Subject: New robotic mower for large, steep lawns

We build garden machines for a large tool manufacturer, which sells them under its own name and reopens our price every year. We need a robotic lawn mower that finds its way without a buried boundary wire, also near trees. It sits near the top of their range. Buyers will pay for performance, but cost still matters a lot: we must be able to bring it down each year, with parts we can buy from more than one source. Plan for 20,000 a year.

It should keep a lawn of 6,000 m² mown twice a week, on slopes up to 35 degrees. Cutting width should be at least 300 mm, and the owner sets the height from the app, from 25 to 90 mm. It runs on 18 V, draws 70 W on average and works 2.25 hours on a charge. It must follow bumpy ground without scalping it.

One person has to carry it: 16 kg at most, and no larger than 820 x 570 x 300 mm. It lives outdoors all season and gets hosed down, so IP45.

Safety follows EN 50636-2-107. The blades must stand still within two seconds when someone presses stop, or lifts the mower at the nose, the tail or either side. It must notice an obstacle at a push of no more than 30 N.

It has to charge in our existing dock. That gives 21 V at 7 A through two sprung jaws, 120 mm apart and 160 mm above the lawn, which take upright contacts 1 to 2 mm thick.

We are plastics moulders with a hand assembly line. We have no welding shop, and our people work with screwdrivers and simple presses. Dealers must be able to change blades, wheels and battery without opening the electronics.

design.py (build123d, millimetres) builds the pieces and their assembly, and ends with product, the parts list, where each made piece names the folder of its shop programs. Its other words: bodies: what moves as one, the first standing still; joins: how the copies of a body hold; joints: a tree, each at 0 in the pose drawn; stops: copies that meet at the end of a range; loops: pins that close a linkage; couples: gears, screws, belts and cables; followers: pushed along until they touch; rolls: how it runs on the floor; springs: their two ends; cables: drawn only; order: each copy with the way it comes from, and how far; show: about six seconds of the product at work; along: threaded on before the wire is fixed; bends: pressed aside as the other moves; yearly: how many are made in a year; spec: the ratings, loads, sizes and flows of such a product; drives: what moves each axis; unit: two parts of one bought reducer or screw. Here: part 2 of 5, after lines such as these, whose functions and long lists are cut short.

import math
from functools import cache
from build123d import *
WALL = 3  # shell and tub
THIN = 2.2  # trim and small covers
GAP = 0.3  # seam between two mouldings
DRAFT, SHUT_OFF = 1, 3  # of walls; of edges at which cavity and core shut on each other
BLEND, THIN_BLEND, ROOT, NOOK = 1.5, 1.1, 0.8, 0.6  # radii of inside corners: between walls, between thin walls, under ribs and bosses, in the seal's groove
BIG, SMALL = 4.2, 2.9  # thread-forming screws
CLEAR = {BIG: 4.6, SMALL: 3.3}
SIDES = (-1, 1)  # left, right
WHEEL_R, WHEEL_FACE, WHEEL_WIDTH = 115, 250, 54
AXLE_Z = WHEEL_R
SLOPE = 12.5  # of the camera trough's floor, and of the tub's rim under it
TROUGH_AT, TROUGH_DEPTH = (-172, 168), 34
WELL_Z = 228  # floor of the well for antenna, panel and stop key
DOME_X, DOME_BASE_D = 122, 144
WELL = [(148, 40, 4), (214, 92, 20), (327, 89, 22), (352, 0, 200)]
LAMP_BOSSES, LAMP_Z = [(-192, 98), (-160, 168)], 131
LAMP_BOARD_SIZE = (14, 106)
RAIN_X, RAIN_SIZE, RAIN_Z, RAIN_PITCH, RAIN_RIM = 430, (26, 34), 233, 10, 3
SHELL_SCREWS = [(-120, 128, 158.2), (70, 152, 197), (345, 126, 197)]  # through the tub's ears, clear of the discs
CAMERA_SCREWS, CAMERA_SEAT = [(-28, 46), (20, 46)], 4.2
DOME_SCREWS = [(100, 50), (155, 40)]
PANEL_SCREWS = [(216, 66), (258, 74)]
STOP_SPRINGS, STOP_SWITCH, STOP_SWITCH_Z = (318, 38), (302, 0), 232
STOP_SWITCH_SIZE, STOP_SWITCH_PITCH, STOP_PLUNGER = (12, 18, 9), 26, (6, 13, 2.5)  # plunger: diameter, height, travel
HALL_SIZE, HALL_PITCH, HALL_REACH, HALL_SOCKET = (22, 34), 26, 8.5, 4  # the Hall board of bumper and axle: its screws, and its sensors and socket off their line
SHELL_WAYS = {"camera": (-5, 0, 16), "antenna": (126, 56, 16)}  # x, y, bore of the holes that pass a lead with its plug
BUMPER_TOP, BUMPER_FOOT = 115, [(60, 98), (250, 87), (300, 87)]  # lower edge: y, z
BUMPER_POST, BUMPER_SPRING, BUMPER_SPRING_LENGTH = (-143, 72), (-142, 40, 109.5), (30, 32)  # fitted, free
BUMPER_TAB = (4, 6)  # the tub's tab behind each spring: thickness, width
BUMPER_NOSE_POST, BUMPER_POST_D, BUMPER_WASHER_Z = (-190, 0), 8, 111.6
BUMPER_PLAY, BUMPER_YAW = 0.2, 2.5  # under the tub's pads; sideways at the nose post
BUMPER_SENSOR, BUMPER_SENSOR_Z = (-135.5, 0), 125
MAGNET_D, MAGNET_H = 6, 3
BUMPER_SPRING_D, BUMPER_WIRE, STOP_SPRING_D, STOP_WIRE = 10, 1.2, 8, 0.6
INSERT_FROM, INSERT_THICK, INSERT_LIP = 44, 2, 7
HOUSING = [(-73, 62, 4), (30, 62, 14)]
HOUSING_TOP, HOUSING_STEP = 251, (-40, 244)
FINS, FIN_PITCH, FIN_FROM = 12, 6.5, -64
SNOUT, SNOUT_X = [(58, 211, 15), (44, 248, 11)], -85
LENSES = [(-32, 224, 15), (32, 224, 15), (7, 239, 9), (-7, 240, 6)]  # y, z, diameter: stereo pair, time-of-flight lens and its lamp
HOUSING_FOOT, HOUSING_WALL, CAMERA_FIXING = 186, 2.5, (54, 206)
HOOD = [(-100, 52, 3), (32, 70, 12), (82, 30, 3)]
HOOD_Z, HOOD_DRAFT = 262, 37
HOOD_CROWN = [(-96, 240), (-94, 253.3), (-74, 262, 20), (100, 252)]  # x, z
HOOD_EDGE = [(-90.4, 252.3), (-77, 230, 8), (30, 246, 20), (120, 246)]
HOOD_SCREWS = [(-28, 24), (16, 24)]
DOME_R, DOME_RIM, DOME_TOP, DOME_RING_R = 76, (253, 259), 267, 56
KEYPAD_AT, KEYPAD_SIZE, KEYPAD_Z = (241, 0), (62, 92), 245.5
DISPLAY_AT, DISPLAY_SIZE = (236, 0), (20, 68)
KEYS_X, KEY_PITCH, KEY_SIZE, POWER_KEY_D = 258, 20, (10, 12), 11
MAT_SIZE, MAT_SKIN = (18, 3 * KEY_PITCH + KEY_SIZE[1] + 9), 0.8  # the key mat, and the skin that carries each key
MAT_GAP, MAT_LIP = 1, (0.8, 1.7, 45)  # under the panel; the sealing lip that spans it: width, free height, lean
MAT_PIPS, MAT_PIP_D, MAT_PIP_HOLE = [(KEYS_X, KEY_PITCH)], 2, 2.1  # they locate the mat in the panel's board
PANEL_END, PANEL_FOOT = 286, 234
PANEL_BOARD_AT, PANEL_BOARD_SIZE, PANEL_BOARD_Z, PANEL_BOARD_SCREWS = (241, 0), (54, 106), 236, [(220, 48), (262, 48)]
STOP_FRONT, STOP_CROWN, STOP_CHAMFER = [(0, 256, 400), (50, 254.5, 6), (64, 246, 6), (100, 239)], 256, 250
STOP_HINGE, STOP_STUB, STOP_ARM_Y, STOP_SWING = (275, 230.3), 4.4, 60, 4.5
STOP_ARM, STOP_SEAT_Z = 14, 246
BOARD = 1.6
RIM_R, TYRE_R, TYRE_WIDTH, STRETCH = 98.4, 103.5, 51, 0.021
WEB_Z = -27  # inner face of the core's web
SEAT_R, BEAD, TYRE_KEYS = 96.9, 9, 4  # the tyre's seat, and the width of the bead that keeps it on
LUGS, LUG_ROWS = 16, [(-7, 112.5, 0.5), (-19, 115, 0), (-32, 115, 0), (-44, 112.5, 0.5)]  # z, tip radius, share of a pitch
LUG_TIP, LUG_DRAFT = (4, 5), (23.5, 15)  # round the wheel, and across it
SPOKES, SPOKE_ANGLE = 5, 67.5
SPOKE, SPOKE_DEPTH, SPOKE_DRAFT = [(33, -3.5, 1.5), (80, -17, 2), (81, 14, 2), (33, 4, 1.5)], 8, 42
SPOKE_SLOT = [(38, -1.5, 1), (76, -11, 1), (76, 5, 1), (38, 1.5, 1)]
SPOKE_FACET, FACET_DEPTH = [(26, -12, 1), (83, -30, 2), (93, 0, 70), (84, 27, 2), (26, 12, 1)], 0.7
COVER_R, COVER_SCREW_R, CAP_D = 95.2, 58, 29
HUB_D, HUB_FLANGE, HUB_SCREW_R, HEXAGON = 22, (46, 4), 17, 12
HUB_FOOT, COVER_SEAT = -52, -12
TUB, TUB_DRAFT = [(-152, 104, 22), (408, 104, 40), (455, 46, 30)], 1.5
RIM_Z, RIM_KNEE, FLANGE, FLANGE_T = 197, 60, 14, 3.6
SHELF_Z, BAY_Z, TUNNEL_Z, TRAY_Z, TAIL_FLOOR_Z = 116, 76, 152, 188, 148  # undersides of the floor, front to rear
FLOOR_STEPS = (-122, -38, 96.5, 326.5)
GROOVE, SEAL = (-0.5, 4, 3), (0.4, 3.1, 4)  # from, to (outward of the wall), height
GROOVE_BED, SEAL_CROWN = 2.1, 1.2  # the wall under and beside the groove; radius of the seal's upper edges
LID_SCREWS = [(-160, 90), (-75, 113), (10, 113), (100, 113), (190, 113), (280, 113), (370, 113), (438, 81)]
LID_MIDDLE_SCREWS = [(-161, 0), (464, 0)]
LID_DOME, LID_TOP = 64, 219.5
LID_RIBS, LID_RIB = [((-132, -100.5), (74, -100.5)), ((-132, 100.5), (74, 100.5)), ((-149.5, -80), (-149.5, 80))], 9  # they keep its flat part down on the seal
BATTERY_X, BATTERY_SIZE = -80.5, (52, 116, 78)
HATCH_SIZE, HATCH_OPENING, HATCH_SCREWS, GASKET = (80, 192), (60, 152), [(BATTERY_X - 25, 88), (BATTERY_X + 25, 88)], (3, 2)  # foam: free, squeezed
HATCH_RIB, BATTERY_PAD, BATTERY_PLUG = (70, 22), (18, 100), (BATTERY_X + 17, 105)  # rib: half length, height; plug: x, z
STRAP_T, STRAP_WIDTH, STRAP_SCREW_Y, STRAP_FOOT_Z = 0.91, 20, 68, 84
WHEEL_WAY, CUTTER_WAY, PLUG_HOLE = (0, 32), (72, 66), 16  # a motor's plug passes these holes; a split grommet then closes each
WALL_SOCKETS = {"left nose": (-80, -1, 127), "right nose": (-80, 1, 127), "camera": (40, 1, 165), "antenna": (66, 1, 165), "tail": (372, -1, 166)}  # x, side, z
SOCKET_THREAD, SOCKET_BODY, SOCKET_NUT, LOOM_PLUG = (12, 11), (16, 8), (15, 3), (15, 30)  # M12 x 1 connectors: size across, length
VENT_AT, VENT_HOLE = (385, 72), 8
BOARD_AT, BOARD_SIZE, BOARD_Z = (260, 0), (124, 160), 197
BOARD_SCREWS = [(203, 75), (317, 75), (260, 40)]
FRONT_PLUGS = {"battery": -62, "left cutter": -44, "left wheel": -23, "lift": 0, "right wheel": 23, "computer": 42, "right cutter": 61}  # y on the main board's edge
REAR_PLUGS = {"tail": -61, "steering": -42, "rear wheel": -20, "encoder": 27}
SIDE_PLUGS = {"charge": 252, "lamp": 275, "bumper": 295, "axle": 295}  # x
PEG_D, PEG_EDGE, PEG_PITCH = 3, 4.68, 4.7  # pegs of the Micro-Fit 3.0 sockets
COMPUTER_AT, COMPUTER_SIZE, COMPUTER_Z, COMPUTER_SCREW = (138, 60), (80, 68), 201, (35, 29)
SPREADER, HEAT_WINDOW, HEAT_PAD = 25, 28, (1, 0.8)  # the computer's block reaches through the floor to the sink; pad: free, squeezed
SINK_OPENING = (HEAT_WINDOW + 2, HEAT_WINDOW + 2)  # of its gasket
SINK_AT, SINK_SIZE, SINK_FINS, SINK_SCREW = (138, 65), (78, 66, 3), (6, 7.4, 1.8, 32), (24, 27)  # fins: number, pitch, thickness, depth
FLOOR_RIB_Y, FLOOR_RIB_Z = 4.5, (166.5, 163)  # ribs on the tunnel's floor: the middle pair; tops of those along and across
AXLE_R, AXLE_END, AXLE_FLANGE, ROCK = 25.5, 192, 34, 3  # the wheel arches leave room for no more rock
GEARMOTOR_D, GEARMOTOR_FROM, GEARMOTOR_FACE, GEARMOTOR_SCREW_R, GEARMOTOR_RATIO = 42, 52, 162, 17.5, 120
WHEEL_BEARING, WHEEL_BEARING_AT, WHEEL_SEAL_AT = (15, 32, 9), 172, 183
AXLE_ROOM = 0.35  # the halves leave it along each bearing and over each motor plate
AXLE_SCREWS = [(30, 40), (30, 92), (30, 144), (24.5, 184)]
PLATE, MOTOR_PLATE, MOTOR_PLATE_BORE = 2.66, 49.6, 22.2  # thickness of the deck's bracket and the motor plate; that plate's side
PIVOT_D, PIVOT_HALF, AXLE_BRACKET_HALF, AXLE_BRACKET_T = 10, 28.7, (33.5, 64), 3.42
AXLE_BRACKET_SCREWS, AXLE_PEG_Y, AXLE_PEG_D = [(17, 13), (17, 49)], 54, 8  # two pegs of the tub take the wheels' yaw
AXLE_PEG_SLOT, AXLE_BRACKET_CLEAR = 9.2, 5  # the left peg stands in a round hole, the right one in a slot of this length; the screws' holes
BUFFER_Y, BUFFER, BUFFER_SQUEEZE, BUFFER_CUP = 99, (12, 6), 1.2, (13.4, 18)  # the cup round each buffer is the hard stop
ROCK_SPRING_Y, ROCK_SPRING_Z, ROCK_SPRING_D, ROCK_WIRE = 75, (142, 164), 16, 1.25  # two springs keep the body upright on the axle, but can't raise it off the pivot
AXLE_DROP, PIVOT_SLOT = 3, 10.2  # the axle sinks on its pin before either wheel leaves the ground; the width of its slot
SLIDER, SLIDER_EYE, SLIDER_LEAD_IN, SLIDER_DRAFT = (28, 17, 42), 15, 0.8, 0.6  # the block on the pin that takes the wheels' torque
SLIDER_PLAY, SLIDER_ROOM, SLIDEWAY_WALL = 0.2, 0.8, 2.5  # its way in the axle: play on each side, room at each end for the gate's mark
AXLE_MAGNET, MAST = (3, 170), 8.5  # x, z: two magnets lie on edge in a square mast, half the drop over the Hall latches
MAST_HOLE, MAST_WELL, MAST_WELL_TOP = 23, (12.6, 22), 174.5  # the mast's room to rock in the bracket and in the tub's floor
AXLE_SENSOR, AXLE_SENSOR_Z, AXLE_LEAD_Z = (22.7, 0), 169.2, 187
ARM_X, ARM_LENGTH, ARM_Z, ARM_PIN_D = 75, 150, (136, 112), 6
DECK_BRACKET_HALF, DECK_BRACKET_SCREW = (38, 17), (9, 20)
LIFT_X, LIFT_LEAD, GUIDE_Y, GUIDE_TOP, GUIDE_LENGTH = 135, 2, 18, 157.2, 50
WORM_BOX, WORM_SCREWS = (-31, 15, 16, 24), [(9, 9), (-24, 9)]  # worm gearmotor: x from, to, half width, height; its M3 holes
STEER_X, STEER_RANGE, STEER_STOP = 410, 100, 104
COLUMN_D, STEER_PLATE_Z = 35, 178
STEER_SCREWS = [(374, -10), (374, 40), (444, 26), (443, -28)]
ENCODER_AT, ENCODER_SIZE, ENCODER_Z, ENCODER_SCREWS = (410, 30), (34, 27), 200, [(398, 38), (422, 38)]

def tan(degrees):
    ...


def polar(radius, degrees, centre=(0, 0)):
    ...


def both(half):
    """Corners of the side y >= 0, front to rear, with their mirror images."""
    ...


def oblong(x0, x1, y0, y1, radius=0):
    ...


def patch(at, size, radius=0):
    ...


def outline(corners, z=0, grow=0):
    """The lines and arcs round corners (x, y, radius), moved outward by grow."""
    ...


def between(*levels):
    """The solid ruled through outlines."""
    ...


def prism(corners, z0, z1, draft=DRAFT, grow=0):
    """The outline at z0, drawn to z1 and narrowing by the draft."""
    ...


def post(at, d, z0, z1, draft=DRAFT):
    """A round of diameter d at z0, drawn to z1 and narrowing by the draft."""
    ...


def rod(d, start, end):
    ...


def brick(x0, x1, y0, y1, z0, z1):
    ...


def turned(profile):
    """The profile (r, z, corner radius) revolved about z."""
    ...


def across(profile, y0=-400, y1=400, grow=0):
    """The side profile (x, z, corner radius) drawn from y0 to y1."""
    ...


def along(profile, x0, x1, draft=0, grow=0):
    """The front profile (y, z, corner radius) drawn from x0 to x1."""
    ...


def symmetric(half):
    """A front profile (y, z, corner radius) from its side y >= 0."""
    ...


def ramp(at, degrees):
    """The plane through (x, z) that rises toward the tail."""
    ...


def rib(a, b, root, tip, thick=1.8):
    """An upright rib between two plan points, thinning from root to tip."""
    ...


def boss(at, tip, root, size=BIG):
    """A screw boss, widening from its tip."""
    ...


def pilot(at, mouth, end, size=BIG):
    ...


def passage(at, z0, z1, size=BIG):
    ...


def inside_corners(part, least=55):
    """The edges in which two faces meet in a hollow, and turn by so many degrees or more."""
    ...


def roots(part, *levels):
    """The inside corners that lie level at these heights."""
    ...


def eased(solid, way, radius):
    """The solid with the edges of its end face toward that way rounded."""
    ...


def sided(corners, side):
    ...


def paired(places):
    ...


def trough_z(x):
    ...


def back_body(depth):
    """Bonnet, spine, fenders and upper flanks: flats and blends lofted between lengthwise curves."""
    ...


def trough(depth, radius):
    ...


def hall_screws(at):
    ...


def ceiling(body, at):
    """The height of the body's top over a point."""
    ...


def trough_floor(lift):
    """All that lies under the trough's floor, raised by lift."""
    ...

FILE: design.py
def make_nose_insert():
    """Lines the trough, and is clamped in it by the camera's housing."""
    floor = ramp(TROUGH_AT, SLOPE)
    with BuildPart() as insert:
        add(trough(0, THIN_BLEND + INSERT_THICK) & trough_floor(INSERT_LIP))
        add(trough(-INSERT_THICK, THIN_BLEND), mode=Mode.SUBTRACT)
        add(floor * prism(both([(INSERT_FROM - 4, 0, 300), (INSERT_FROM + 1, 52, 14), (INSERT_FROM + 42, 86), (235, 86)]), -1, INSERT_LIP + 1, 20), mode=Mode.INTERSECT)
        add([passage(at, 190, 225) for at in paired(CAMERA_SCREWS)] + [post(SHELL_WAYS["camera"], SHELL_WAYS["camera"][2], 190, 225, 0)], mode=Mode.SUBTRACT)
    return insert.part


def housing_body():
    step_x, step_z = HOUSING_STEP
    step = [(step_x - (z - HOUSING_FOOT) * tan(DRAFT), z, r) for z, r in ((step_z, THIN_BLEND), (260, 0))]
    return prism(both(HOUSING), HOUSING_FOOT, HOUSING_TOP) - across([*step, (60, 260), (60, step_z)])


def housing_room():
    (step_x, step_z), wall = HOUSING_STEP, HOUSING_WALL
    tiers = ([HOUSING[0], (step_x, HOUSING[0][1], 4)], HOUSING_TOP), (HOUSING, step_z)
    front, rear = (eased(prism(both(plan), HOUSING_FOOT, top - wall, DRAFT, -wall), (0, 0, 1), THIN_BLEND) for plan, top in tiers)
    return front.fuse(rear)


def on_housing():
    """The camera's place on the inner face of the housing's front wall."""
    z = CAMERA_FIXING[1]
    return Pos(HOUSING[0][0] + HOUSING_WALL + (z - HOUSING_FOOT) * tan(DRAFT), 0, z) * Rot(Y=DRAFT)


def camera_holes():
    holes = [(y, z, d + 1) for y, z, d in LENSES] + [(side * CAMERA_FIXING[0], CAMERA_FIXING[1], 3.4) for side in SIDES]
    return [rod(d, (HOUSING[0][0] + 5, y, z), (SNOUT_X, y, z)) for y, z, d in holes]


def make_camera_housing():
    half, step_z = HOUSING[0][1], HOUSING_STEP[1]
    with BuildPart() as housing:
        add(housing_body())
        add([rib((FIN_FROM + k * FIN_PITCH, side * (half - 2)), (FIN_FROM + k * FIN_PITCH, side * (half + 4)), HOUSING_FOOT, step_z - 5, 3) for k in range(FINS) for side in SIDES])
        fillet(inside_corners(housing.part), ROOT)
        add(along(symmetric(SNOUT), HOUSING[0][0] + 2, SNOUT_X))
        add(along(symmetric(SNOUT), HOUSING[0][0], SNOUT_X - 1, -DRAFT, -THIN), mode=Mode.SUBTRACT)
        fillet(inside_corners(housing.part).filter_by_position(Axis.X, SNOUT_X, HOUSING[0][0] + 3), ROOT)
        add(housing_room(), mode=Mode.SUBTRACT)
        add([boss(at, 190, step_z - 1) for at in paired(CAMERA_SCREWS)])
        add(trough_floor(INSERT_THICK), mode=Mode.SUBTRACT)
        for at in paired(CAMERA_SCREWS):
            add([post(at, 0.9 * BIG, trough_z(at[0]), trough_z(at[0]) + 17, 0.55), post(at, 5, step_z, trough_z(at[0]) + 16)], mode=Mode.SUBTRACT)
        add(camera_holes() + [passage(at, step_z - 3, step_z, SMALL) for at in paired(HOOD_SCREWS)], mode=Mode.SUBTRACT)
    return housing.part


def pane_outline():
    return symmetric([(y, z - SNOUT[0][1], r) for y, z, r in SNOUT])


def make_camera_pane():
    with BuildPart() as pane:
        add(prism(pane_outline(), 0, 1, 0))
    return pane.part


def make_camera():
    """Stereo and time-of-flight camera module on its aluminium bracket; origin between its two threads."""
    y, z = CAMERA_FIXING
    with BuildPart() as camera:
        add([brick(0, 6, -y - 3, y + 3, -4, 6), brick(0, 14, -46, 46, 0, 40)])
        add([rod(d, (0, y0, z0 - z), (-9, y0, z0 - z)) for y0, z0, d in LENSES])
        add([rod(d * 0.6, (-8, y0, z0 - z), (-9, y0, z0 - z)) for y0, z0, d in LENSES], mode=Mode.SUBTRACT)
        add([rod(3, (0, side * y, 0), (6, side * y, 0)) for side in SIDES], mode=Mode.SUBTRACT)
    return camera.part


def hood_body(depth):
    flanks = prism(both(HOOD), HOOD_Z + 1, 222, -HOOD_DRAFT, -tan(HOOD_DRAFT) - depth * math.hypot(1, tan(HOOD_DRAFT)))
    return flanks & across([*HOOD_CROWN, (125, 200), (-100, 200)], grow=-depth)


def under_hood():
    return across([(-150, HOOD_EDGE[0][1]), *HOOD_EDGE, (120, 190), (-150, 190)])


def make_hood():
    room = hood_body(THIN)
    with BuildPart() as hood:
        add(hood_body(0))
        add([room, under_hood(), post((DOME_X, 0), 2 * (DOME_R + 0.7), 240, 270, DRAFT)], mode=Mode.SUBTRACT)
        fillet(inside_corners(hood.part, 45).filter_by(lambda edge: edge.length > 10), THIN_BLEND)
        add([boss(at, HOUSING_STEP[1], ceiling(room, at) + 0.8, SMALL) for at in paired(HOOD_SCREWS)])
        add([pilot(at, HOUSING_STEP[1], ceiling(room, at), SMALL) for at in paired(HOOD_SCREWS)], mode=Mode.SUBTRACT)
    return hood.part


# ---------------------------------------------------------------- antenna, panel, stop key and rain sensor

def dome_screws():
    return [(x - DOME_X, y) for x, y in paired(DOME_SCREWS)]


def make_dome_base():
    r, height = DOME_BASE_D / 2 - GAP, DOME_RIM[0] + 3 - WELL_Z
    way = SHELL_WAYS["antenna"]
    with BuildPart() as base:
        add(turned([(0, 0), (r, 0, BLEND + 1), (r + 0.6, height), (r + 0.6 - THIN, height), (r - THIN, THIN, 1), (0, THIN)]))
        add([passage(at, 0, THIN) for at in dome_screws()] + [post((way[0] - DOME_X, way[1]), way[2], 0, THIN, 0)], mode=Mode.SUBTRACT)
    return base.part


def make_dome():
    """Origin on the well's floor."""
    low, high, top = (z - WELL_Z for z in (*DOME_RIM, DOME_TOP))
    crown = lambda r: top - (top - high) * (r / DOME_R) ** 2
    with BuildPart() as dome:
        with BuildSketch(Plane.XZ):
            with BuildLine():
                ThreePointArc((0, top), (40, crown(40)), (DOME_R - 1.2, high))
                Polyline((DOME_R - 1.2, high), (DOME_R - 0.2, high - 1.2), (DOME_R, low), (DOME_R - THIN, low), (DOME_R - THIN - 0.2, high - THIN + 0.2))
                ThreePointArc((DOME_R - THIN - 0.2, high - THIN + 0.2), (40, crown(40) - THIN), (0, top - THIN))
                Line((0, top - THIN), (0, top))
            make_face()
            with Locations((DOME_RING_R, crown(DOME_RING_R) - 0.5)):
                Circle(1.3)
        revolve(axis=Axis.Z)
        add([boss(at, THIN, crown(math.hypot(*at)) - 1.4) for at in dome_screws()])
        add([pilot(at, THIN, crown(math.hypot(*at)) - THIN - 0.3) for at in dome_screws()], mode=Mode.SUBTRACT)
    return dome.part


def make_antenna():
    with BuildPart() as antenna:
        Cylinder(32, 10, align=(Align.CENTER, Align.CENTER, Align.MIN))
        add([prism(patch((0, 0), (42, 42), 4), 10, 16, 0), prism(patch((0, 0), (32, 32), 3), 16, 21, 0)])
    return antenna.part


def key_places():
    return [(KEYS_X, (k - 1.5) * KEY_PITCH) for k in range(4)]


def keys(x, z0, z1, draft=DRAFT, grow=0):
    """The round power key, and the three others."""
    power, *others = [(x, y) for _, y in key_places()]
    return [post(power, POWER_KEY_D + 2 * grow, z0, z1, draft), *(prism(patch(at, KEY_SIZE, 2), z0, z1, draft, grow) for at in others)]


def panel_plan(depth):
    inside = prism(both(WELL), PANEL_FOOT - depth, 256, DRAFT, -GAP - depth) & prism(oblong(100, PANEL_END - depth, -120, 120), PANEL_FOOT - 5, 258)
    return inside - post((DOME_X, 0), DOME_BASE_D + 2 * (GAP + depth), PANEL_FOOT - 5, 260, -DRAFT)


def make_panel():
    recess = lambda depth: prism(patch(KEYPAD_AT, KEYPAD_SIZE, 10), KEYPAD_Z - depth, 256, -20, depth * 0.7)
    room = (panel_plan(THIN) & back_body(THIN)) - recess(THIN)
    hinge_x, hinge_z = STOP_HINGE
    under = [boss(at, WELL_Z, 250, SMALL) for at in paired(PANEL_SCREWS)] + [boss(at, PANEL_BOARD_Z + BOARD, 250, SMALL) for at in paired(PANEL_BOARD_SCREWS)]
    cheeks = [side * STOP_ARM_Y + k * (STOP_ARM / 2 + 1.6) for side in SIDES for k in SIDES]
    forks = [rib((hinge_x - 5, y), (hinge_x + 5, y), 244, WELL_Z + 0.2, 2) for y in cheeks]
    with BuildPart() as panel:
        add((panel_plan(0) & back_body(0)) - recess(0))
        add(room, mode=Mode.SUBTRACT)
        fillet(inside_corners(panel.part), ROOT)
        add([b & back_body(1) for b in under] + forks)
        add(across([(hinge_x - 2.5, WELL_Z - 1), (hinge_x + 2.5, WELL_Z - 1), (hinge_x + 2.35, hinge_z + 2.35, 2.2), (hinge_x - 2.35, hinge_z + 2.35, 2.2)]), mode=Mode.SUBTRACT)
        add([pilot(at, WELL_Z, ceiling(room, at), SMALL) for at in paired(PANEL_SCREWS + PANEL_BOARD_SCREWS)], mode=Mode.SUBTRACT)
        add(keys(KEYS_X, 240, 250, 0, GAP), mode=Mode.SUBTRACT)
        add([prism(patch(DISPLAY_AT, DISPLAY_SIZE, 3), 240, 250, 0), prism(patch(DISPLAY_AT, DISPLAY_SIZE, 3), KEYPAD_Z - 1, 250, 0, 3.2)], mode=Mode.SUBTRACT)
    return panel.part


def window_outline():
    return patch((0, 0), [size + 6 for size in DISPLAY_SIZE], 6)


def make_display_window():
    with BuildPart() as window:
        add(prism(window_outline(), 0, 1, 0))
    return window.part


def make_display():
    with BuildPart() as display:
        Box(DISPLAY_SIZE[0] + 5, DISPLAY_SIZE[1] + 8, 5, align=(Align.CENTER, Align.CENTER, Align.MIN))
    return display.part


def make_key_mat():
    """Stands on the panel's board; each key has a stem 0.3 over its switch. Its lip, drawn free, seals against the panel and leans toward the keys, so that water presses it shut."""
    height = KEYPAD_Z - THIN - MAT_GAP - PANEL_BOARD_Z - BOARD
    plan, (width, rise, lean) = patch((0, 0), MAT_SIZE, 4), MAT_LIP
    lip = lambda depth: prism(plan, height, height + rise, lean, -height * tan(DRAFT) - depth)
    with BuildPart() as mat:
        add([prism(plan, 0, height), lip(0) - lip(width)])
        add(keys(0, height, height + MAT_GAP + THIN + 0.8))
        add([prism(patch((0, y), (KEY_SIZE[0] + 3, KEY_SIZE[1] + 4), 2), 0, height - MAT_SKIN) for _, y in key_places()], mode=Mode.SUBTRACT)
        add([post((0, y), 4, height, 2.8) for _, y in key_places()] + [post((0, y), MAT_PIP_D, 0, -BOARD, 3) for _, y in paired(MAT_PIPS)])
    return mat.part


def stop_body(depth):
    foot = STOP_HINGE[1] - depth
    walls = between(*(outline(both(WELL), z, -0.8 - depth - inset) for z, inset in ((foot, 0), (STOP_CHAMFER - depth * 0.35, 1), (260 - depth * 0.35, 1 + (260 - STOP_CHAMFER) * 0.8))))
    plan = walls & across([(PANEL_END + 0.8, 220), (PANEL_END + 1.4, 248), (PANEL_END + 12, STOP_CROWN + 1), (370, STOP_CROWN + 1), (370, 220)], grow=-depth)
    return plan & along(symmetric([*STOP_FRONT, (100, 215)]), 280, 360, 0, -depth)


def stop_landing():
    """The well's floor as the pressed key meets it."""
    hinge_x, hinge_z = STOP_HINGE
    return Pos(hinge_x, 0, hinge_z) * Rot(Y=-STOP_SWING) * brick(15, 130, -150, 150, -50, WELL_Z - hinge_z)


def make_stop_key():
    hinge_x, hinge_z = STOP_HINGE
    half = STOP_ARM / 2
    with BuildPart() as key:
        add(stop_body(0))
        add(stop_body(THIN), mode=Mode.SUBTRACT)
        fillet(inside_corners(key.part, 20), ROOT)
        add(stop_landing(), mode=Mode.SUBTRACT)
        for side in SIDES:
            y = side * STOP_ARM_Y
            add([prism(oblong(hinge_x, PANEL_END + 2.5, y - half, y + half), hinge_z, PANEL_FOOT), rod(STOP_STUB, (hinge_x, y - half - 4, hinge_z), (hinge_x, y + half + 4, hinge_z))])
        for at in paired([STOP_SPRINGS]):
            add([post(at, 9, STOP_SEAT_Z, 253.5, -DRAFT), post(at, 6.2, STOP_SEAT_Z, STOP_SEAT_Z - 3, 3)])
            add(post(at, 3.6, STOP_SEAT_Z - 3, 252.4, 0.6), mode=Mode.SUBTRACT)
        add([prism(patch(STOP_SWITCH, size), STOP_SWITCH_Z + STOP_PLUNGER[1], 254.5, -0.6) for size in ((4, 1.4), (1.4, 8))])  # the cross that presses the switch
    return key.part


def make_switch(size, plunger_d, travel, ears=0):
    """Case of a plunger switch, standing on z = 0; ears: the pitch of its two screws."""
    length, width, height = size
    with BuildPart() as case:
        add(prism(patch((0, 0), (length, width), 0.5), 0, height, 0))
        if ears:
            add(prism(patch((0, 0), (7, ears + 7), 3), 0, 2, 0))
            add([passage(at, 0, 2, SMALL) for at in paired([(0, ears / 2)])], mode=Mode.SUBTRACT)
        add([post((0, 0), plunger_d + 1.2, height - 0.4, height - 1 - travel, 0), post((0, 0), plunger_d + 0.06, height - 1, height, 0)], mode=Mode.SUBTRACT)
    return case.part


def make_plunger(size, d, top, pressed=0):
    """Placed like its case, and pressed in so far."""
    collar = size[2] - 0.4 - pressed
    with BuildPart() as plunger:
        add(turned([(0, collar - 0.6), (d / 2 + 0.5, collar - 0.6), (d / 2 + 0.5, collar), (d / 2, collar), (d / 2, top, d / 4), (0, top)]))
    return plunger.part


def make_rain_holder():
    with BuildPart() as holder:
        add(prism(patch((0, 0), RAIN_SIZE, 12), 0, 6, 3, -0.2))
        add(prism(patch((0, 0), RAIN_SIZE, 12), 3.5, 7, -25, -3.5), mode=Mode.SUBTRACT)
        with Locations(*((0, side * RAIN_PITCH / 2) for side in SIDES)):
            Hole(1.7)
    return holder.part


# ---------------------------------------------------------------- front wheels

def cover_screws():
    return [polar(COVER_SCREW_R, (k + 0.5) * 360 / SPOKES) for k in range(SPOKES)]


def hub_screws():
    return [polar(HUB_SCREW_R, 45 + 90 * k) for k in range(4)]


def tyre_keys():
    """Ribs on the rim that drive the tyre."""
    return [Rot(Z=k * 360 / TYRE_KEYS) * prism(oblong(SEAT_R - 2.4, RIM_R - 0.2, -2.5, 2.5), -TYRE_WIDTH, -BEAD, 0) for k in range(TYRE_KEYS)]


def make_wheel_core():
    web, back = WEB_Z + WALL, -WHEEL_WIDTH
    with BuildPart() as core:
        add(turned([(HUB_D / 2 + 0.1, WEB_Z), (68, WEB_Z, 10), (SEAT_R - 4, back), (RIM_R + 3, back), (RIM_R + 2.9, -TYRE_WIDTH - 0.1), (SEAT_R, -TYRE_WIDTH, ROOT), (SEAT_R, -BEAD),
                    (RIM_R + 0.1, -BEAD), (RIM_R, 0, 0.8), (RIM_R - 2.7, 0, 0.8), (RIM_R - 2.8, -6.4), (SEAT_R - 2.7, -7.6), (SEAT_R - 3.2, back + 3.4, ROOT), (69.3, web, 13), (HUB_D / 2 + 0.1, web)]))
        add(tyre_keys())
        add([boss(at, web + 9, web - 1) for at in hub_screws()] + [post(at, 10.4, COVER_SEAT, web - 1, -DRAFT) for at in cover_screws()])
        with PolarLocations(0, 2 * SPOKES, start_angle=18):
            add(rib((23, 0), (SEAT_R - 1.6, 0), back + 2, web + 7, 2.2) - turned([(0, back - 1), (SEAT_R - 3.6, back + 1.5), (68.6, WEB_Z + 1.5), (0, WEB_Z + 1.5)]))
        add([pilot(at, WEB_Z, web + 9) for at in hub_screws()] + [passage(at, web, COVER_SEAT, SMALL) for at in cover_screws()], mode=Mode.SUBTRACT)
        add([post(at, 6.4, COVER_SEAT - 2.5, WEB_Z, -DRAFT) for at in cover_screws()], mode=Mode.SUBTRACT)
    return core.part


def lug(z, tip):
    root = TYRE_R - 2
    foot = [size + 2 * (tip - root) * tan(draft) for size, draft in zip(LUG_TIP, LUG_DRAFT)]
    return Plane.YZ * between(outline(patch((0, z), foot, 3), root), outline(patch((0, z), LUG_TIP, 1.2), tip - 0.02))


def make_tyre():
    """Its bore is drawn free: it is stretched over the bead, and lies between that and the flange."""
    bore, rebate = (r * (1 - STRETCH) for r in (SEAT_R, RIM_R))
    with BuildPart() as tyre:
        add(turned([(bore + 0.5, -TYRE_WIDTH, ROOT), (TYRE_R, -TYRE_WIDTH, 1), (TYRE_R, 0, 1), (rebate + 0.1, 0), (rebate, -BEAD), (bore, -BEAD)]))
        with PolarLocations(0, LUGS):
            add([Rot(Z=shift * 360 / LUGS) * lug(z, tip) for z, tip, shift in LUG_ROWS])
        add(tyre_keys(), mode=Mode.SUBTRACT)
    return tyre.part


def make_wheel_cover():
    pocket = lambda d: [prism(SPOKE, -SPOKE_DEPTH - d, -d / 2 + 0.01, -SPOKE_DRAFT, d * 0.45), prism(SPOKE_SLOT, -SPOKE_DEPTH - 4 - d, -SPOKE_DEPTH - d / 2 + 0.01, -12, d * 0.8)]
    with BuildPart() as cover:
        add(turned([(CAP_D / 2 - 2, -5), (CAP_D / 2 + 2, -5), (CAP_D / 2 + 2.2, -THIN), (COVER_R - THIN, -THIN, THIN_BLEND), (COVER_R - THIN + 0.1, -6), (COVER_R, -6), (COVER_R - 0.2, 0, 0.8),
                    (24.5, 0), (23.5, 1), (CAP_D / 2 + 0.2, 1), (CAP_D / 2 + 0.2, -1), (CAP_D / 2 - 2, -1)]))
        with PolarLocations(0, SPOKES):
            add(prism(SPOKE_FACET, -FACET_DEPTH, 0.5, -SPOKE_DRAFT), mode=Mode.SUBTRACT)
            add(pocket(THIN))
            add(pocket(0), mode=Mode.SUBTRACT)
        add([boss(at, COVER_SEAT, -1, SMALL) for at in cover_screws()])
        add([pilot(at, COVER_SEAT, -THIN, SMALL) for at in cover_screws()], mode=Mode.SUBTRACT)
    return cover.part


def make_wheel_cap():
    """The bead of its skirt snaps behind the cover's bore."""
    r = CAP_D / 2 - 2.1
    with BuildPart() as cap:
        add(turned([(0, 2), (CAP_D / 2 - 2, 1.6), (CAP_D / 2, 0.4), (CAP_D / 2, -1), (r, -1), (r, -5.05), (r + 0.45, -5.05), (r + 0.45, -5.7), (r - 0.3, -7), (r - 1.1, -7), (r - 1.25, -0.2), (0, 0.2)]))
        add(prism(oblong(-CAP_D, -r - 0.4, -2, 2), -1, 3, -DRAFT), mode=Mode.SUBTRACT)  # notch for a screwdriver
    return cap.part


def make_wheel_hub():
    flange_d, flange = HUB_FLANGE
    with BuildPart() as hub:
        add([post((0, 0), HUB_D, HUB_FOOT, WEB_Z + WALL + 0.2, 0), post((0, 0), flange_d, WEB_Z - flange, WEB_Z, 0)])
        with BuildSketch(Plane.XY.offset(HUB_FOOT)):
            RegularPolygon(HEXAGON / 2 + 0.04, 6, major_radius=False)  # hexagon of 12 on the gearbox's shaft
            with Locations(*hub_screws()):
                Circle(CLEAR[BIG] / 2)
        extrude(amount=-HUB_FOOT, mode=Mode.SUBTRACT)
    return hub.part

# ---------------------------------------------------------------- tub, lid and battery

def rim_z(x):
    return RIM_Z - max(RIM_KNEE - x, 0) * tan(SLOPE)


def rim_slab(low, high):
    """What lies between two heights over the tub's rim."""
    line = [(-200, rim_z(-200)), (RIM_KNEE, RIM_Z), (500, RIM_Z)]
    return across([(x, z + low) for x, z in line] + [(x, z + high) for x, z in line[::-1]])


def under_rim(lift=0):
    line = [(-250, rim_z(-250) + lift), (RIM_KNEE, RIM_Z + lift), (550, RIM_Z + lift)]
    return across([*line, (550, 0), (-250, 0)])


def rim_ring(inner, outer):
    return prism(both(TUB), 130, 210, 0, outer) - prism(both(TUB), 130, 210, 0, inner)


def lid_screws():
    return paired(LID_SCREWS) + LID_MIDDLE_SCREWS


def lid_seat(at):
    """Height of the flat under a lid screw's head."""
    return rim_z(at[0]) + WALL + (at[0] < RIM_KNEE)


def quartered(at, centre=(0, 0)):
    return [(centre[0] + a * at[0], centre[1] + b * at[1]) for a in SIDES for b in SIDES]


def tub_body(depth):
    levels = (SHELF_Z, BAY_Z, TUNNEL_Z, TRAY_Z, TAIL_FLOOR_Z)
    floor = [(x + k * abs(b - a) * tan(TUB_DRAFT) / 2, z, 4.5 if z == min(a, b) else 1.5) for x, a, b in zip(FLOOR_STEPS, levels, levels[1:]) for k, z in ((-1, a), (1, b))]
    return prism(both(TUB), RIM_Z + 10, 60, TUB_DRAFT, 10 * tan(TUB_DRAFT) - depth) & across([(-200, SHELF_Z), *floor, (500, TAIL_FLOOR_Z), (500, 260), (-200, 260)], grow=-depth)


def on_wall(name):
    """A socket's place on the outer face of the tub's side; z points outward."""
    x, side, z = WALL_SOCKETS[name]
    return aimed((x, side * (TUB[0][1] - (RIM_Z - z) * tan(TUB_DRAFT)), z), (0, side, -tan(TUB_DRAFT)), (1, 0, 0))


def socket_holes(side, reach=TUB[0][1] + 2):
    return [rod(SOCKET_THREAD[0] + 0.4, (x, side * (TUB[0][1] - 8), z), (x, side * reach, z)) for x, hand, z in WALL_SOCKETS.values() if hand == side]


def axle_bracket_screws():
    return [at for screw in AXLE_BRACKET_SCREWS for at in quartered(screw)]


def bumper_tab(y):
    """Seats a bumper spring; its ramp loads the spring as the bumper goes on."""
    (x, _, z), (thick, width) = BUMPER_SPRING, BUMPER_TAB
    seat = z - BUMPER_SPRING_D / 2
    ramp_off = across([(x - 1, seat), (x, seat), (x + thick - 1.2, seat - 6), (x + thick + 1, seat - 6), (x + thick + 1, seat - 8), (x - 1, seat - 8)])
    return prism(oblong(x, x + thick, y - width / 2, y + width / 2), SHELF_Z + 0.5, seat - 7, 0.55) - ramp_off


def floor_ribs():
    """They spread the wheels' torque and the weight from the two brackets."""
    root, (high, low), (x, y), (dx, dy) = TUNNEL_Z + WALL - 1, FLOOR_RIB_Z, AXLE_BRACKET_SCREWS[0], DECK_BRACKET_SCREW
    front, rear, half = FLOOR_STEPS[1] + 2, FLOOR_STEPS[2] - 2, TUB[0][1] - 2.5
    lines = [[(front, FLOOR_RIB_Y), (rear, FLOOR_RIB_Y)], [(front, y), (x, y), (ARM_X - dx, dy), (rear, dy)]]
    ribs = [rib(a, b, root, high, 2.2) for line in lines for k in SIDES for a, b in zip(sided(line, k), sided(line, k)[1:])]
    return ribs + [rib((k * x, -half), (k * x, half), root, low, 2) for k in SIDES]


def mast_well(depth):
    """The blind well in which the axle's magnets stand, grown by depth."""
    well = prism(patch((AXLE_MAGNET[0], 0), MAST_WELL, BLEND), TUNNEL_Z + depth, MAST_WELL_TOP + depth, DRAFT, depth)
    return eased(well, (0, 0, 1), THIN_BLEND + depth)


@cache
def make_tub():
    tunnel, tray, tail = TUNNEL_Z + WALL, TRAY_Z + WALL, TAIL_FLOOR_Z + WALL
    brackets, pegs = axle_bracket_screws() + quartered(DECK_BRACKET_SCREW, (ARM_X, 0)), paired([(0, AXLE_PEG_Y)])
    computer, sink, sink_z = quartered(COMPUTER_SCREW, COMPUTER_AT), quartered(SINK_SCREW, SINK_AT), TRAY_Z - GASKET[1]
    guides, steering = paired([(LIFT_X, GUIDE_Y)]), (STEER_X, 0)
    with BuildPart() as tub:
        add(tub_body(0))
        ears = [prism(oblong(x - 7, x + 7, min(y / 2, y * (1 + 7 / abs(y))), max(y / 2, y * (1 + 7 / abs(y))), 6), 130, 210, 0) for x, y, _ in paired(SHELL_SCREWS)]
        add(prism(both(TUB), 130, 210, 0, FLANGE).fuse(*ears) & rim_slab(-GROOVE[2] - GROOVE_BED, 0))
        add([tub_body(WALL), rim_slab(0, 80)], mode=Mode.SUBTRACT)
        fillet(inside_corners(tub.part), BLEND)
        add([rim_ring(*GROOVE[:2]) & rim_slab(-GROOVE[2], 1), rim_ring(GROOVE[1] + GROOVE_BED, 5 * FLANGE) & rim_slab(-2 * FLANGE_T, -FLANGE_T)], mode=Mode.SUBTRACT)
        fillet(inside_corners(tub.part), NOOK)
        # under the flange: bosses of the lid's screws, seats and ribs of the shell's ears; all stay out of the seal's groove
        add([boss(at, rim_z(at[0]) - 13, rim_z(at[0]) - 1.8) for at in lid_screws()])
        add([post(at, 9, at[2] - 5.5, at[2], 0) for at in paired(SHELL_SCREWS[:1])])
        add([rib((x + k * 5.8, math.copysign(TUB[0][1] - 2, y)), (x + k * 5.8, y), z - (GROOVE[2] + FLANGE_T) / 2, z - 16, 2) for x, y, z in paired(SHELL_SCREWS[1:]) for k in SIDES])
        # on the floor: ribs, the cups of the axle's springs, the well of its magnets, and bosses
        add(floor_ribs() + [post(at, ROCK_SPRING_D + 7.8, tunnel - 1, ROCK_SPRING_Z[1] + WALL, 4) for at in paired([(0, ROCK_SPRING_Y)])])
        add([mast_well(THIN)] + [boss(at, AXLE_SENSOR_Z, tunnel - 1, SMALL) for at in hall_screws(AXLE_SENSOR)])
        add([boss(at, SHELF_Z + 14, SHELF_Z + 1) for at in paired([BUMPER_POST])] + [boss(at, BUMPER_SENSOR_Z, SHELF_Z + 1, SMALL) for at in hall_screws(BUMPER_SENSOR)])
        add([post(at, 9.6, BAY_Z + 11, BAY_Z + 1, -DRAFT) for at in paired(HATCH_SCREWS)] + [boss(at, FLOOR_RIB_Z[0] + 0.3, tunnel - 1) for at in brackets])
        add([boss(at, COMPUTER_Z, tray - 1, SMALL) for at in computer] + [boss(at, tray + 5, tray - 1, SMALL) for at in sink] + [boss(at, BOARD_Z, tray - 1, SMALL) for at in paired(BOARD_SCREWS)])
        add([boss(at, STEER_PLATE_Z, tail - 1) for at in STEER_SCREWS] + [post(steering, 44, tail - 1, tail + 5)])
        # under the floor: the bumper's posts and spring tabs, the axle's pegs, the sink's seats, the lift's stop posts and seal collar
        add([post(at, BUMPER_POST_D, SHELF_Z + 1, BUMPER_WASHER_Z, 0.6) for at in paired([BUMPER_POST])])
        add([post(at, 13, SHELF_Z + 1, BUMPER_TOP + BUMPER_PLAY) for at in paired([BUMPER_POST])])
        add([bumper_tab(side * BUMPER_SPRING[1]) for side in SIDES])
        add([post(at, AXLE_PEG_D - 0.05, TUNNEL_Z + 1, TUNNEL_Z - AXLE_BRACKET_T, 0.55) for at in pegs] + [boss(at, sink_z, TRAY_Z + 1, SMALL) for at in sink])
        add([post(at, 11, GUIDE_TOP, TRAY_Z + 1, -0.6) for at in guides] + [post((LIFT_X, 0), 18, TRAY_Z - 4, TRAY_Z + 1, -DRAFT)])
        holes = [prism(patch((BATTERY_X, 0), HATCH_OPENING, 5), BAY_Z, BAY_Z + WALL + 0.1)]
        holes += [pilot(at, rim_z(at[0]) + 2, rim_z(at[0]) - 14) for at in lid_screws()] + [passage(at, at[2] - 6, at[2]) for at in paired(SHELL_SCREWS)]
        holes += [post(at, ROCK_SPRING_D + 2.4, TUNNEL_Z, ROCK_SPRING_Z[1], 4) for at in paired([(0, ROCK_SPRING_Y)])]
        holes += [mast_well(0)] + [pilot(at, AXLE_SENSOR_Z, tunnel, SMALL) for at in hall_screws(AXLE_SENSOR)]
        holes += [pilot(at, BUMPER_WASHER_Z, SHELF_Z + 11.5) for at in paired([BUMPER_POST])] + [pilot(at, BUMPER_SENSOR_Z, SHELF_Z + 2, SMALL) for at in hall_screws(BUMPER_SENSOR)]
        holes += [post(at, 5, BAY_Z, BAY_Z + 8.5, 0) for at in paired(HATCH_SCREWS)] + [pilot(at, TUNNEL_Z, TUNNEL_Z + 11.3) for at in brackets]
        holes += [pilot(at, COMPUTER_Z, tray, SMALL) for at in computer] + [pilot(at, BOARD_Z, tray - 1, SMALL) for at in paired(BOARD_SCREWS)]
        holes += [prism(patch(COMPUTER_AT, (HEAT_WINDOW, HEAT_WINDOW), 3), TRAY_Z, tray, -DRAFT)] + [pilot(at, sink_z, tray + 2.5, SMALL) for at in sink]
        holes += [post(at, 3, tunnel, TUNNEL_Z - 1) for at in pegs]
        holes += [pilot(at, STEER_PLATE_Z, tail) for at in STEER_SCREWS] + [post(steering, COLUMN_D + 1.4, TAIL_FLOOR_Z, tail, 0), post(steering, 38.6, tail, tail + 5, -0.6)]
        holes += [post(guides[1], 5, GUIDE_TOP, GUIDE_TOP + 9, 0), post(guides[1], 6.4, tray, GUIDE_TOP + 11.5), post(guides[0], 6.4, tray, GUIDE_TOP + WALL)]
        holes += [post((LIFT_X, 0), 14, TRAY_Z - 4, TRAY_Z, 0), post((LIFT_X, 0), 10, TRAY_Z, tray, 0)] + [post((LIFT_X + x, y), 3.4, TRAY_Z, tray, 0) for x, y in paired(WORM_SCREWS)]
        holes += [post(at, PLUG_HOLE, TUNNEL_Z, tunnel, 0) for at in paired([WHEEL_WAY, CUTTER_WAY])]
        add(holes + [hole for side in SIDES for hole in socket_holes(side)], mode=Mode.SUBTRACT)
    return tub.part


def make_seal():
    """Soft silicone, 30 Shore A, drawn free: the lid squeezes it by a quarter, and it follows the lid between the screws."""
    top = SEAL[2] - GROOVE[2]
    with BuildPart() as seal:
        add(rim_ring(*SEAL[:2]) & rim_slab(-GROOVE[2], top))
        crown = seal.edges().filter_by(lambda edge: abs((edge @ 0.5).Z - rim_z((edge @ 0.5).X) - top) < 0.01 and edge.length > SEAL[1])
        fillet(crown, SEAL_CROWN)
    return seal.part


def lid_dome(depth):
    return eased(prism(both([(LID_DOME, TUB[0][1], 14), *TUB[1:]]), RIM_Z - 1 - depth, LID_TOP - depth, 4, -depth), (0, 0, 1), BLEND + WALL - depth)


def camera_notch():
    """Where the camera's lead crosses the lid's right rib."""
    x, y = SHELL_WAYS["camera"][0], LID_RIBS[1][0][1]
    z = rim_z(x) + WALL + 1.5
    return across([(x - 5, z + LID_RIB), (x - 3, z, 2.5), (x + 3, z, 2.5), (x + 5, z + LID_RIB + 1)], y - 5, y + 5)


def make_lid():
    plate = prism(both(TUB), 130, 210, 0, FLANGE) & rim_slab(0, WALL)
    with BuildPart() as ribbed:
        add([plate, *(rib(a, b, rim_z(a[0]), RIM_Z + 15, 3) & rim_slab(1, WALL + LID_RIB) for a, b in LID_RIBS)])
        fillet(inside_corners(ribbed.part), ROOT)
    with BuildPart() as lid:
        add([plate, lid_dome(0) - rim_slab(-60, 0)])
        fillet(inside_corners(lid.part), BLEND)
        add([ribbed.part] + [post(at, 8.6, rim_z(at[0]) + 1.2, lid_seat(at), 0) for at in lid_screws() if at[0] < RIM_KNEE])
        add([lid_dome(WALL), camera_notch()], mode=Mode.SUBTRACT)
        add([passage(at, rim_z(at[0]) - 2, lid_seat(at)) for at in lid_screws()] + [post(VENT_AT, VENT_HOLE, 210, LID_TOP, 0)], mode=Mode.SUBTRACT)
    return lid.part


def make_hatch():
    """Carries the battery between two ribs, which also keep it flat on the gasket; z = 0 is its inner face."""
    screws = [(x - BATTERY_X, y) for x, y in paired(HATCH_SCREWS)]
    foot, side, (half, high) = STRAP_FOOT_Z - BAY_Z + GASKET[1], BATTERY_SIZE[0] / 2 + 1.6, HATCH_RIB
    with BuildPart() as hatch:
        add(prism(patch((0, 0), HATCH_SIZE, 10), 0, -WALL))
        add([rib((k * side, -half), (k * side, half), -1, high, 2) for k in SIDES] + [post(at, 9, -1, GASKET[1]) for at in screws] + [boss((0, k * STRAP_SCREW_Y), foot, -1) for k in SIDES])
        add([passage(at, -WALL, GASKET[1]) for at in screws] + [pilot((0, k * STRAP_SCREW_Y), foot, -0.5) for k in SIDES], mode=Mode.SUBTRACT)
    return hatch.part


def gasket_outlines(opening):
    return [patch((0, 0), [size + 2 * grow for size in opening], 5 + grow) for grow in (1, 6)]


def make_gasket(opening):
    """Drawn free."""
    inner, outer = gasket_outlines(opening)
    with BuildPart() as gasket:
        add(prism(outer, 0, GASKET[0], 0))
        add(prism(inner, 0, GASKET[0], 0), mode=Mode.SUBTRACT)
    return gasket.part


def make_hatch_gasket():
    return make_gasket(HATCH_OPENING)


def make_sink_gasket():
    """Self-adhesive."""
    return make_gasket(SINK_OPENING)


def strap_sizes():
    """Half the width inside, the height inside over the squeezed pad, and half the width over the feet."""
    return BATTERY_SIZE[1] / 2 + 0.5, BAY_Z + BATTERY_SIZE[2] - STRAP_FOOT_Z, STRAP_SCREW_Y + 7


def make_strap():
    """A hat over the battery; z = 0 is the underside of its feet."""
    t, (half, top, tip) = STRAP_T, strap_sizes()
    under, over = [(tip, 0), (half, 0, 2 * t), (half, top, t)], [(half + t, top + t, 2 * t), (half + t, t, t), (tip, t)]
    flip = lambda corners: [(-c[0], *c[1:]) for c in corners[::-1]]
    with BuildPart() as strap:
        add(along(under + flip(under) + flip(over) + over, -STRAP_WIDTH / 2, STRAP_WIDTH / 2))
        add([passage((0, k * STRAP_SCREW_Y), 0, t) for k in SIDES], mode=Mode.SUBTRACT)
    return strap.part


def make_battery_pad():
    """Drawn free; it sticks under the strap at z = 0."""
    with BuildPart() as pad:
        Box(*BATTERY_PAD, GASKET[0], align=(Align.CENTER, Align.CENTER, Align.MAX))
    return pad.part


def make_battery():
    with BuildPart() as battery:
        Box(*BATTERY_SIZE, align=(Align.CENTER, Align.CENTER, Align.MIN))
        fillet(battery.edges(), 3)
    return battery.part


def make_computer():
    """Its module and heat spreader face down."""
    with BuildPart() as computer:
        add([prism(patch((0, 0), COMPUTER_SIZE, 3), 0, BOARD, 0), prism(patch((0, 0), (58, 50), 2), 0, -4.4, 0)])
        add(prism(patch((0, 0), (SPREADER, SPREADER), 2), -4, TRAY_Z - GASKET[1] + HEAT_PAD[1] - COMPUTER_Z, 0))
        add([passage(at, 0, BOARD, SMALL) for at in quartered(COMPUTER_SCREW)], mode=Mode.SUBTRACT)
    return computer.part


def make_heat_pad():
    """Drawn free."""
    with BuildPart() as pad:
        add(prism(patch((0, 0), (SPREADER, SPREADER), 2), 0, HEAT_PAD[0], 0))
    return pad.part


def sink_profile():
    (_, width, base), (count, pitch, thick, depth) = SINK_SIZE, SINK_FINS
    fin = ((thick / 2, base), (thick / 2, base + depth), (-thick / 2, base + depth), (-thick / 2, base))
    return [(-width / 2, 0), (width / 2, 0), (width / 2, base), *((((count - 1) / 2 - k) * pitch + dy, z) for k in range(count) for dy, z in fin), (-width / 2, base)]


def make_heat_sink():
    """Closes the floor's window from below; its fins hang in the draught of the discs."""
    with BuildPart() as sink:
        add(along(sink_profile(), -SINK_SIZE[0] / 2, SINK_SIZE[0] / 2))
        add([passage(at, 0, SINK_SIZE[2], SMALL) for at in quartered(SINK_SCREW)], mode=Mode.SUBTRACT)
    return sink.part


def bare_board(size, screws, corner=3):
    with BuildPart() as board:
        with BuildSketch():
            RectangleRounded(*size, corner)
            with Locations(*screws):
                Circle(1.6, mode=Mode.SUBTRACT)
        extrude(amount=BOARD)
    return board.part


def from_centre(places, centre):
    return [(x - centre[0], y - centre[1]) for x, y in places]


def make_main_board():
    x, y = (size / 2 - PEG_EDGE for size in BOARD_SIZE)
    motors = [(-x, FRONT_PLUGS[f"{hand} {drive}"]) for hand in ("left", "right") for drive in ("wheel", "cutter")] + [(x, REAR_PLUGS["rear wheel"])]
    pegs = [(at[0], at[1] + k * PEG_PITCH / 2) for at in motors for k in SIDES] + [(-x, FRONT_PLUGS["battery"]), *paired([(SIDE_PLUGS["charge"] - BOARD_AT[0], y)])]
    with BuildPart() as board:
        add(bare_board(BOARD_SIZE, from_centre(paired(BOARD_SCREWS), BOARD_AT)))
        with Locations(*pegs):
            Hole(PEG_D / 2)
    return board.part


def make_panel_board():
    with BuildPart() as board:
        add(bare_board(PANEL_BOARD_SIZE, from_centre(paired(PANEL_BOARD_SCREWS), PANEL_BOARD_AT)))
        with Locations(*from_centre(paired(MAT_PIPS), PANEL_BOARD_AT)):
            Hole(MAT_PIP_HOLE / 2)
    return board.part


def make_bumper_board():
    return bare_board(HALL_SIZE, hall_screws((0, 0)))


def make_lamp_board():
    return bare_board(LAMP_BOARD_SIZE, paired([(0, math.dist(*LAMP_BOSSES) / 2)]))


def make_encoder_board():
    return bare_board(ENCODER_SIZE, from_centre(ENCODER_SCREWS, ENCODER_AT))


# ---------------------------------------------------------------- rocking axle: origin on the pivot, y along the tube

def about_axle(half):
    """The profile (radius, y) of the side y > 0 and its mirror image, revolved about y."""
    return Rot(X=-90) * turned([(0, half[-1][1]), *half[::-1], *((r, -y) for r, y in half), (0, -half[-1][1])])


def axle_screws():
    return [at for screw in AXLE_SCREWS for at in quartered(screw)]


def pivot_slot(travel, half, grow=0, draft=SLIDER_DRAFT):
    """The pin's way over the joint face, between x = -half and half."""
    wide, top = PIVOT_SLOT / 2 + grow, travel + PIVOT_D / 2 + grow
    narrow = wide - top * tan(draft)
    return along(symmetric([(wide, 0), (narrow, top, narrow - 0.1)]), -half, half)


def slideway(top, grow=0, draft=SLIDER_DRAFT):
    """Closest at the slider's ends."""
    return prism(patch((0, 0), SLIDER[:2], THIN_BLEND), 0, top, draft, SLIDER_PLAY + SLIDER[2] / 2 * tan(SLIDER_DRAFT) + grow)


def slideway_end(travel):
    return SLIDER[2] / 2 + travel + SLIDER_ROOM


def axle_half(travel):
    """The upper half's shape; the lower is turned over. travel: of the pin and its slider into this half."""
    way_end = slideway_end(travel)
    bore, seat, width = AXLE_R - WALL, WHEEL_BEARING[1] / 2, WHEEL_BEARING[2] + AXLE_ROOM
    face, at, seal = GEARMOTOR_FACE, WHEEL_BEARING_AT - AXLE_ROOM / 2, WHEEL_SEAL_AT
    pockets = [oblong(-MOTOR_PLATE / 2, MOTOR_PLATE / 2, min(k * (face - 6), k * (face + 7)), max(k * (face - 6), k * (face + 7)), 1) for k in SIDES]
    cradle = [(bore, 60), (GEARMOTOR_D / 2 + 0.1, 61), (GEARMOTOR_D / 2 + 0.1, 65), (bore, 66)]
    with BuildPart() as half:
        add(about_axle([(AXLE_R, face + 8), (seat + WALL, WHEEL_BEARING_AT + 3), (seat + WALL, AXLE_END - 0.6), (seat - 3, AXLE_END)]) & brick(-50, 50, -200, 200, 0, 50))
        add([prism(pocket, 0, MOTOR_PLATE / 2 + WALL, 0.6, WALL + 0.3) for pocket in pockets])
        add([prism(sided([(-AXLE_FLANGE - 0.5, 30, 4), (AXLE_FLANGE + 0.5, 30, 4), (AXLE_FLANGE + 0.5, 170, 10), (29, 190, 4), (-29, 190, 4), (-AXLE_FLANGE - 0.5, 170, 10)], k), 0, WALL) for k in SIDES])
        fillet(roots(half.part, WALL).filter_by(lambda edge: edge.length > 100), BLEND)
        add([pivot_slot(travel, PIVOT_HALF, WALL), eased(slideway(way_end + SLIDEWAY_WALL, SLIDEWAY_WALL), (0, 0, 1), SLIDEWAY_WALL)])
        add(about_axle([*cradle, (bore, face + 6), (seat - 2, at - 2), (seat - 2, at), (seat, at), (seat, at + width), (seat - 2, at + width), (seat - 2, seal), (seat, seal),
                        (seat, seal + 6), (seat - 2.5, seal + 6), (seat - 2.5, AXLE_END + 1)]), mode=Mode.SUBTRACT)
        add(slideway(AXLE_R, SLIDEWAY_WALL, -SLIDER_DRAFT) & rod(AXLE_R + bore, (0, -AXLE_R, 0), (0, AXLE_R, 0)))
        fillet(inside_corners(half.part).filter_by(lambda edge: abs((edge @ 0.5).Y) < SLIDER[1] and math.hypot((edge @ 0.5).X, (edge @ 0.5).Z) < bore + 0.1), ROOT)
        add([pivot_slot(travel, 40), eased(slideway(way_end), (0, 0, 1), ROOT)], mode=Mode.SUBTRACT)
        add([prism(pocket, 0, MOTOR_PLATE / 2 - 1.5, 0.6, 0.35) for pocket in pockets], mode=Mode.SUBTRACT)
        add([brick(-MOTOR_PLATE / 2 - 0.1, MOTOR_PLATE / 2 + 0.1, k * (face - 0.05), k * (face + PLATE + 0.05), MOTOR_PLATE / 2 - 1.5, MOTOR_PLATE / 2 + AXLE_ROOM) for k in SIDES], mode=Mode.SUBTRACT)
    return half.part


def buffer_pad():
    """Height over the axis of the pad whose buffer the tub squeezes at the end of the rock."""
    return (TUNNEL_Z - AXLE_Z + BUFFER_SQUEEZE - BUFFER_Y * math.sin(math.radians(ROCK))) / math.cos(math.radians(ROCK)) - BUFFER[1]


def buffer_cup(side):
    """Its rim lands flat on the tub."""
    at, landing = (0, side * BUFFER_Y), Rot(X=-side * ROCK) * brick(-30, 30, -150, 150, TUNNEL_Z - AXLE_Z, 60)
    return post(at, BUFFER_CUP[1] + 0.4, AXLE_R - 2.5, 40).cut(post(at, BUFFER_CUP[0], buffer_pad(), 40, -DRAFT), landing)


def axle_ways(d):
    """On top they pass the motors' plugs and leads; below they drain the tube."""
    return [post(at, d, 15, 30, 0) for at in paired([WHEEL_WAY])]


def make_axle_top():
    mast, crest = (AXLE_MAGNET[0], 0), AXLE_MAGNET[1] + MAGNET_D / 2 - AXLE_Z
    with BuildPart() as top:
        add(axle_half(AXLE_DROP))
        add(prism(patch(mast, (MAST, MAST), BLEND), crest, AXLE_R + 1, -0.6))
        fillet(roots(top.part, slideway_end(AXLE_DROP) + SLIDEWAY_WALL), THIN_BLEND)
        add([prism(patch(mast, (2 * MAGNET_H, MAGNET_D), 0.4), crest - MAGNET_D, crest, -0.6, 0.05), post(mast, MAST / 2, crest - MAGNET_D - THIN, AXLE_R - WALL, -0.6)], mode=Mode.SUBTRACT)
        add([boss(at, 12, 1) for at in axle_screws()] + [buffer_cup(side) for side in SIDES])
        for at in paired([(0, ROCK_SPRING_Y)]):  # a spring's seat and spigot
            seat = ROCK_SPRING_Z[0] - AXLE_Z
            add([post(at, ROCK_SPRING_D + 1, seat, AXLE_R - 2, -3), post(at, ROCK_SPRING_D - 2 * ROCK_WIRE - 0.5, seat, seat + 3, 6)])
            add(post(at, 7, seat + 3, AXLE_R, 3), mode=Mode.SUBTRACT)
        add([pilot(at, 0, 12) for at in axle_screws()] + axle_ways(PLUG_HOLE), mode=Mode.SUBTRACT)
    return top.part


def make_axle_bottom():
    with BuildPart() as bottom:
        add(axle_half(0))
        add([passage(at, 0, WALL) for at in axle_screws()] + axle_ways(5), mode=Mode.SUBTRACT)
        add(post((0, 0), 5, 15, 30, 0), mode=Mode.SUBTRACT)  # drains the slideway
    return bottom.part


def make_axle_slider(stock=0):
    """Rocks with the pin, which runs along its z, and keeps the axle square to it all through the drop. It fits either way round. stock: left in the bore for the reamer."""
    half, r = SLIDER[0] / 2, PIVOT_D / 2
    with BuildPart() as slider:
        add(prism(patch((0, 0), SLIDER[1:], WALL + ROOT), -half, half, SLIDER_DRAFT))
        chamfer(slider.faces().filter_by(Plane.XY).edges(), SLIDER_LEAD_IN)
        add(prism(patch((0, 0), SLIDER[1:]), -half, half, SLIDER_DRAFT, -WALL) - post((0, 0), SLIDER_EYE, -half, half, -SLIDER_DRAFT), mode=Mode.SUBTRACT)
        fillet(inside_corners(slider.part), ROOT)
        add(post((0, 0), PIVOT_D - stock, -half, half, SLIDER_DRAFT if stock else 0), mode=Mode.SUBTRACT)
        add([post((0, 0), PIVOT_D + 2 * SLIDER_LEAD_IN, k * half, k * (half - r / 2), 45) for k in SIDES], mode=Mode.SUBTRACT)
    return slider.part


def gearmotor_screws():
    return [polar(GEARMOTOR_SCREW_R, 45 + 90 * k) for k in range(4)]


def make_motor_plate():
    with BuildPart() as plate:
        with BuildSketch():
            RectangleRounded(MOTOR_PLATE, MOTOR_PLATE, 3)
            Circle(MOTOR_PLATE_BORE / 2, mode=Mode.SUBTRACT)
            with Locations(*gearmotor_screws()):
                Circle(4.5 / 2, mode=Mode.SUBTRACT)
        extrude(amount=PLATE)
    return plate.part


def channel(half, width, t, leg, holes):
    """A bent U: the web's outer face on z = 0, the legs down at y = +-half. leg: its outline (x, z) under the bend; holes: (x, z, diameter)."""
    with BuildPart() as u:
        add(along([(half, -2 * t - 1), (half, 0, 2 * t), (-half, 0, 2 * t), (-half, -2 * t - 1), (t - half, -2 * t - 1), (t - half, -t, t), (half - t, -t, t), (half - t, -2 * t - 1)], *width))
        add([across([(width[0], -2 * t - 1), *leg, (width[1], -2 * t - 1)], k * half, k * (half - t)) for k in SIDES])
        add([rod(d, (x, -half, z), (x, half, z)) for x, z, d in holes], mode=Mode.SUBTRACT)
    return u.part


def axle_bracket_leg():
    """A flange all along the web, and deep at the pivot."""
    wide, drop = AXLE_BRACKET_HALF[1], AXLE_Z - TUNNEL_Z
    return [(-wide, -14, 2), (-24, -14, 4), (-11, drop - 14, 9), (11, drop - 14, 9), (24, -14, 4), (wide, -14, 2)], [(0, drop, PIVOT_D + 2)]


def axle_bracket_holes():
    """In the web: place and diameter, for screws, the left peg, grommets and the mast."""
    holes = [(at, AXLE_BRACKET_CLEAR) for at in axle_bracket_screws()] + [((0, -AXLE_PEG_Y), AXLE_PEG_D)] + [(at, PLUG_HOLE + 4) for at in paired([WHEEL_WAY])] + [((0, 0), MAST_HOLE)]
    return [(at[::-1], d) for at, d in holes]


def make_axle_bracket():
    """Its x lies along the axle."""
    half, wide = AXLE_BRACKET_HALF
    with BuildPart() as bracket:
        add(channel(half, (-wide, wide), AXLE_BRACKET_T, *axle_bracket_leg()))
        add([post(at, d, -AXLE_BRACKET_T, 0, 0) for at, d in axle_bracket_holes()], mode=Mode.SUBTRACT)
        with BuildSketch():
            with Locations((AXLE_PEG_Y, 0)):
                SlotOverall(AXLE_PEG_SLOT, AXLE_PEG_D)
        extrude(amount=-AXLE_BRACKET_T, mode=Mode.SUBTRACT)
    return bracket.part


def make_wheel_motor():
    """Case of the brushless planetary gearmotor; z runs outward along the axle."""
    r, face = GEARMOTOR_D / 2, GEARMOTOR_FACE
    with BuildPart() as case:
        add(turned([(0, GEARMOTOR_FROM), (r, GEARMOTOR_FROM, 2), (r, 110), (r - 0.6, 111), (r, 112), (r, face), (11, face), (11, face + 2), (9.55, face + 2), (9.55, 150), (18, 150), (18, 114),
                    (3.05, 114), (3.05, 108), (11.5, 108), (11.5, 62), (3.05, 62), (3.05, 56), (0, 56)]))
        add([post(at, 4, face, face - 8, 0) for at in gearmotor_screws()], mode=Mode.SUBTRACT)
    return case.part
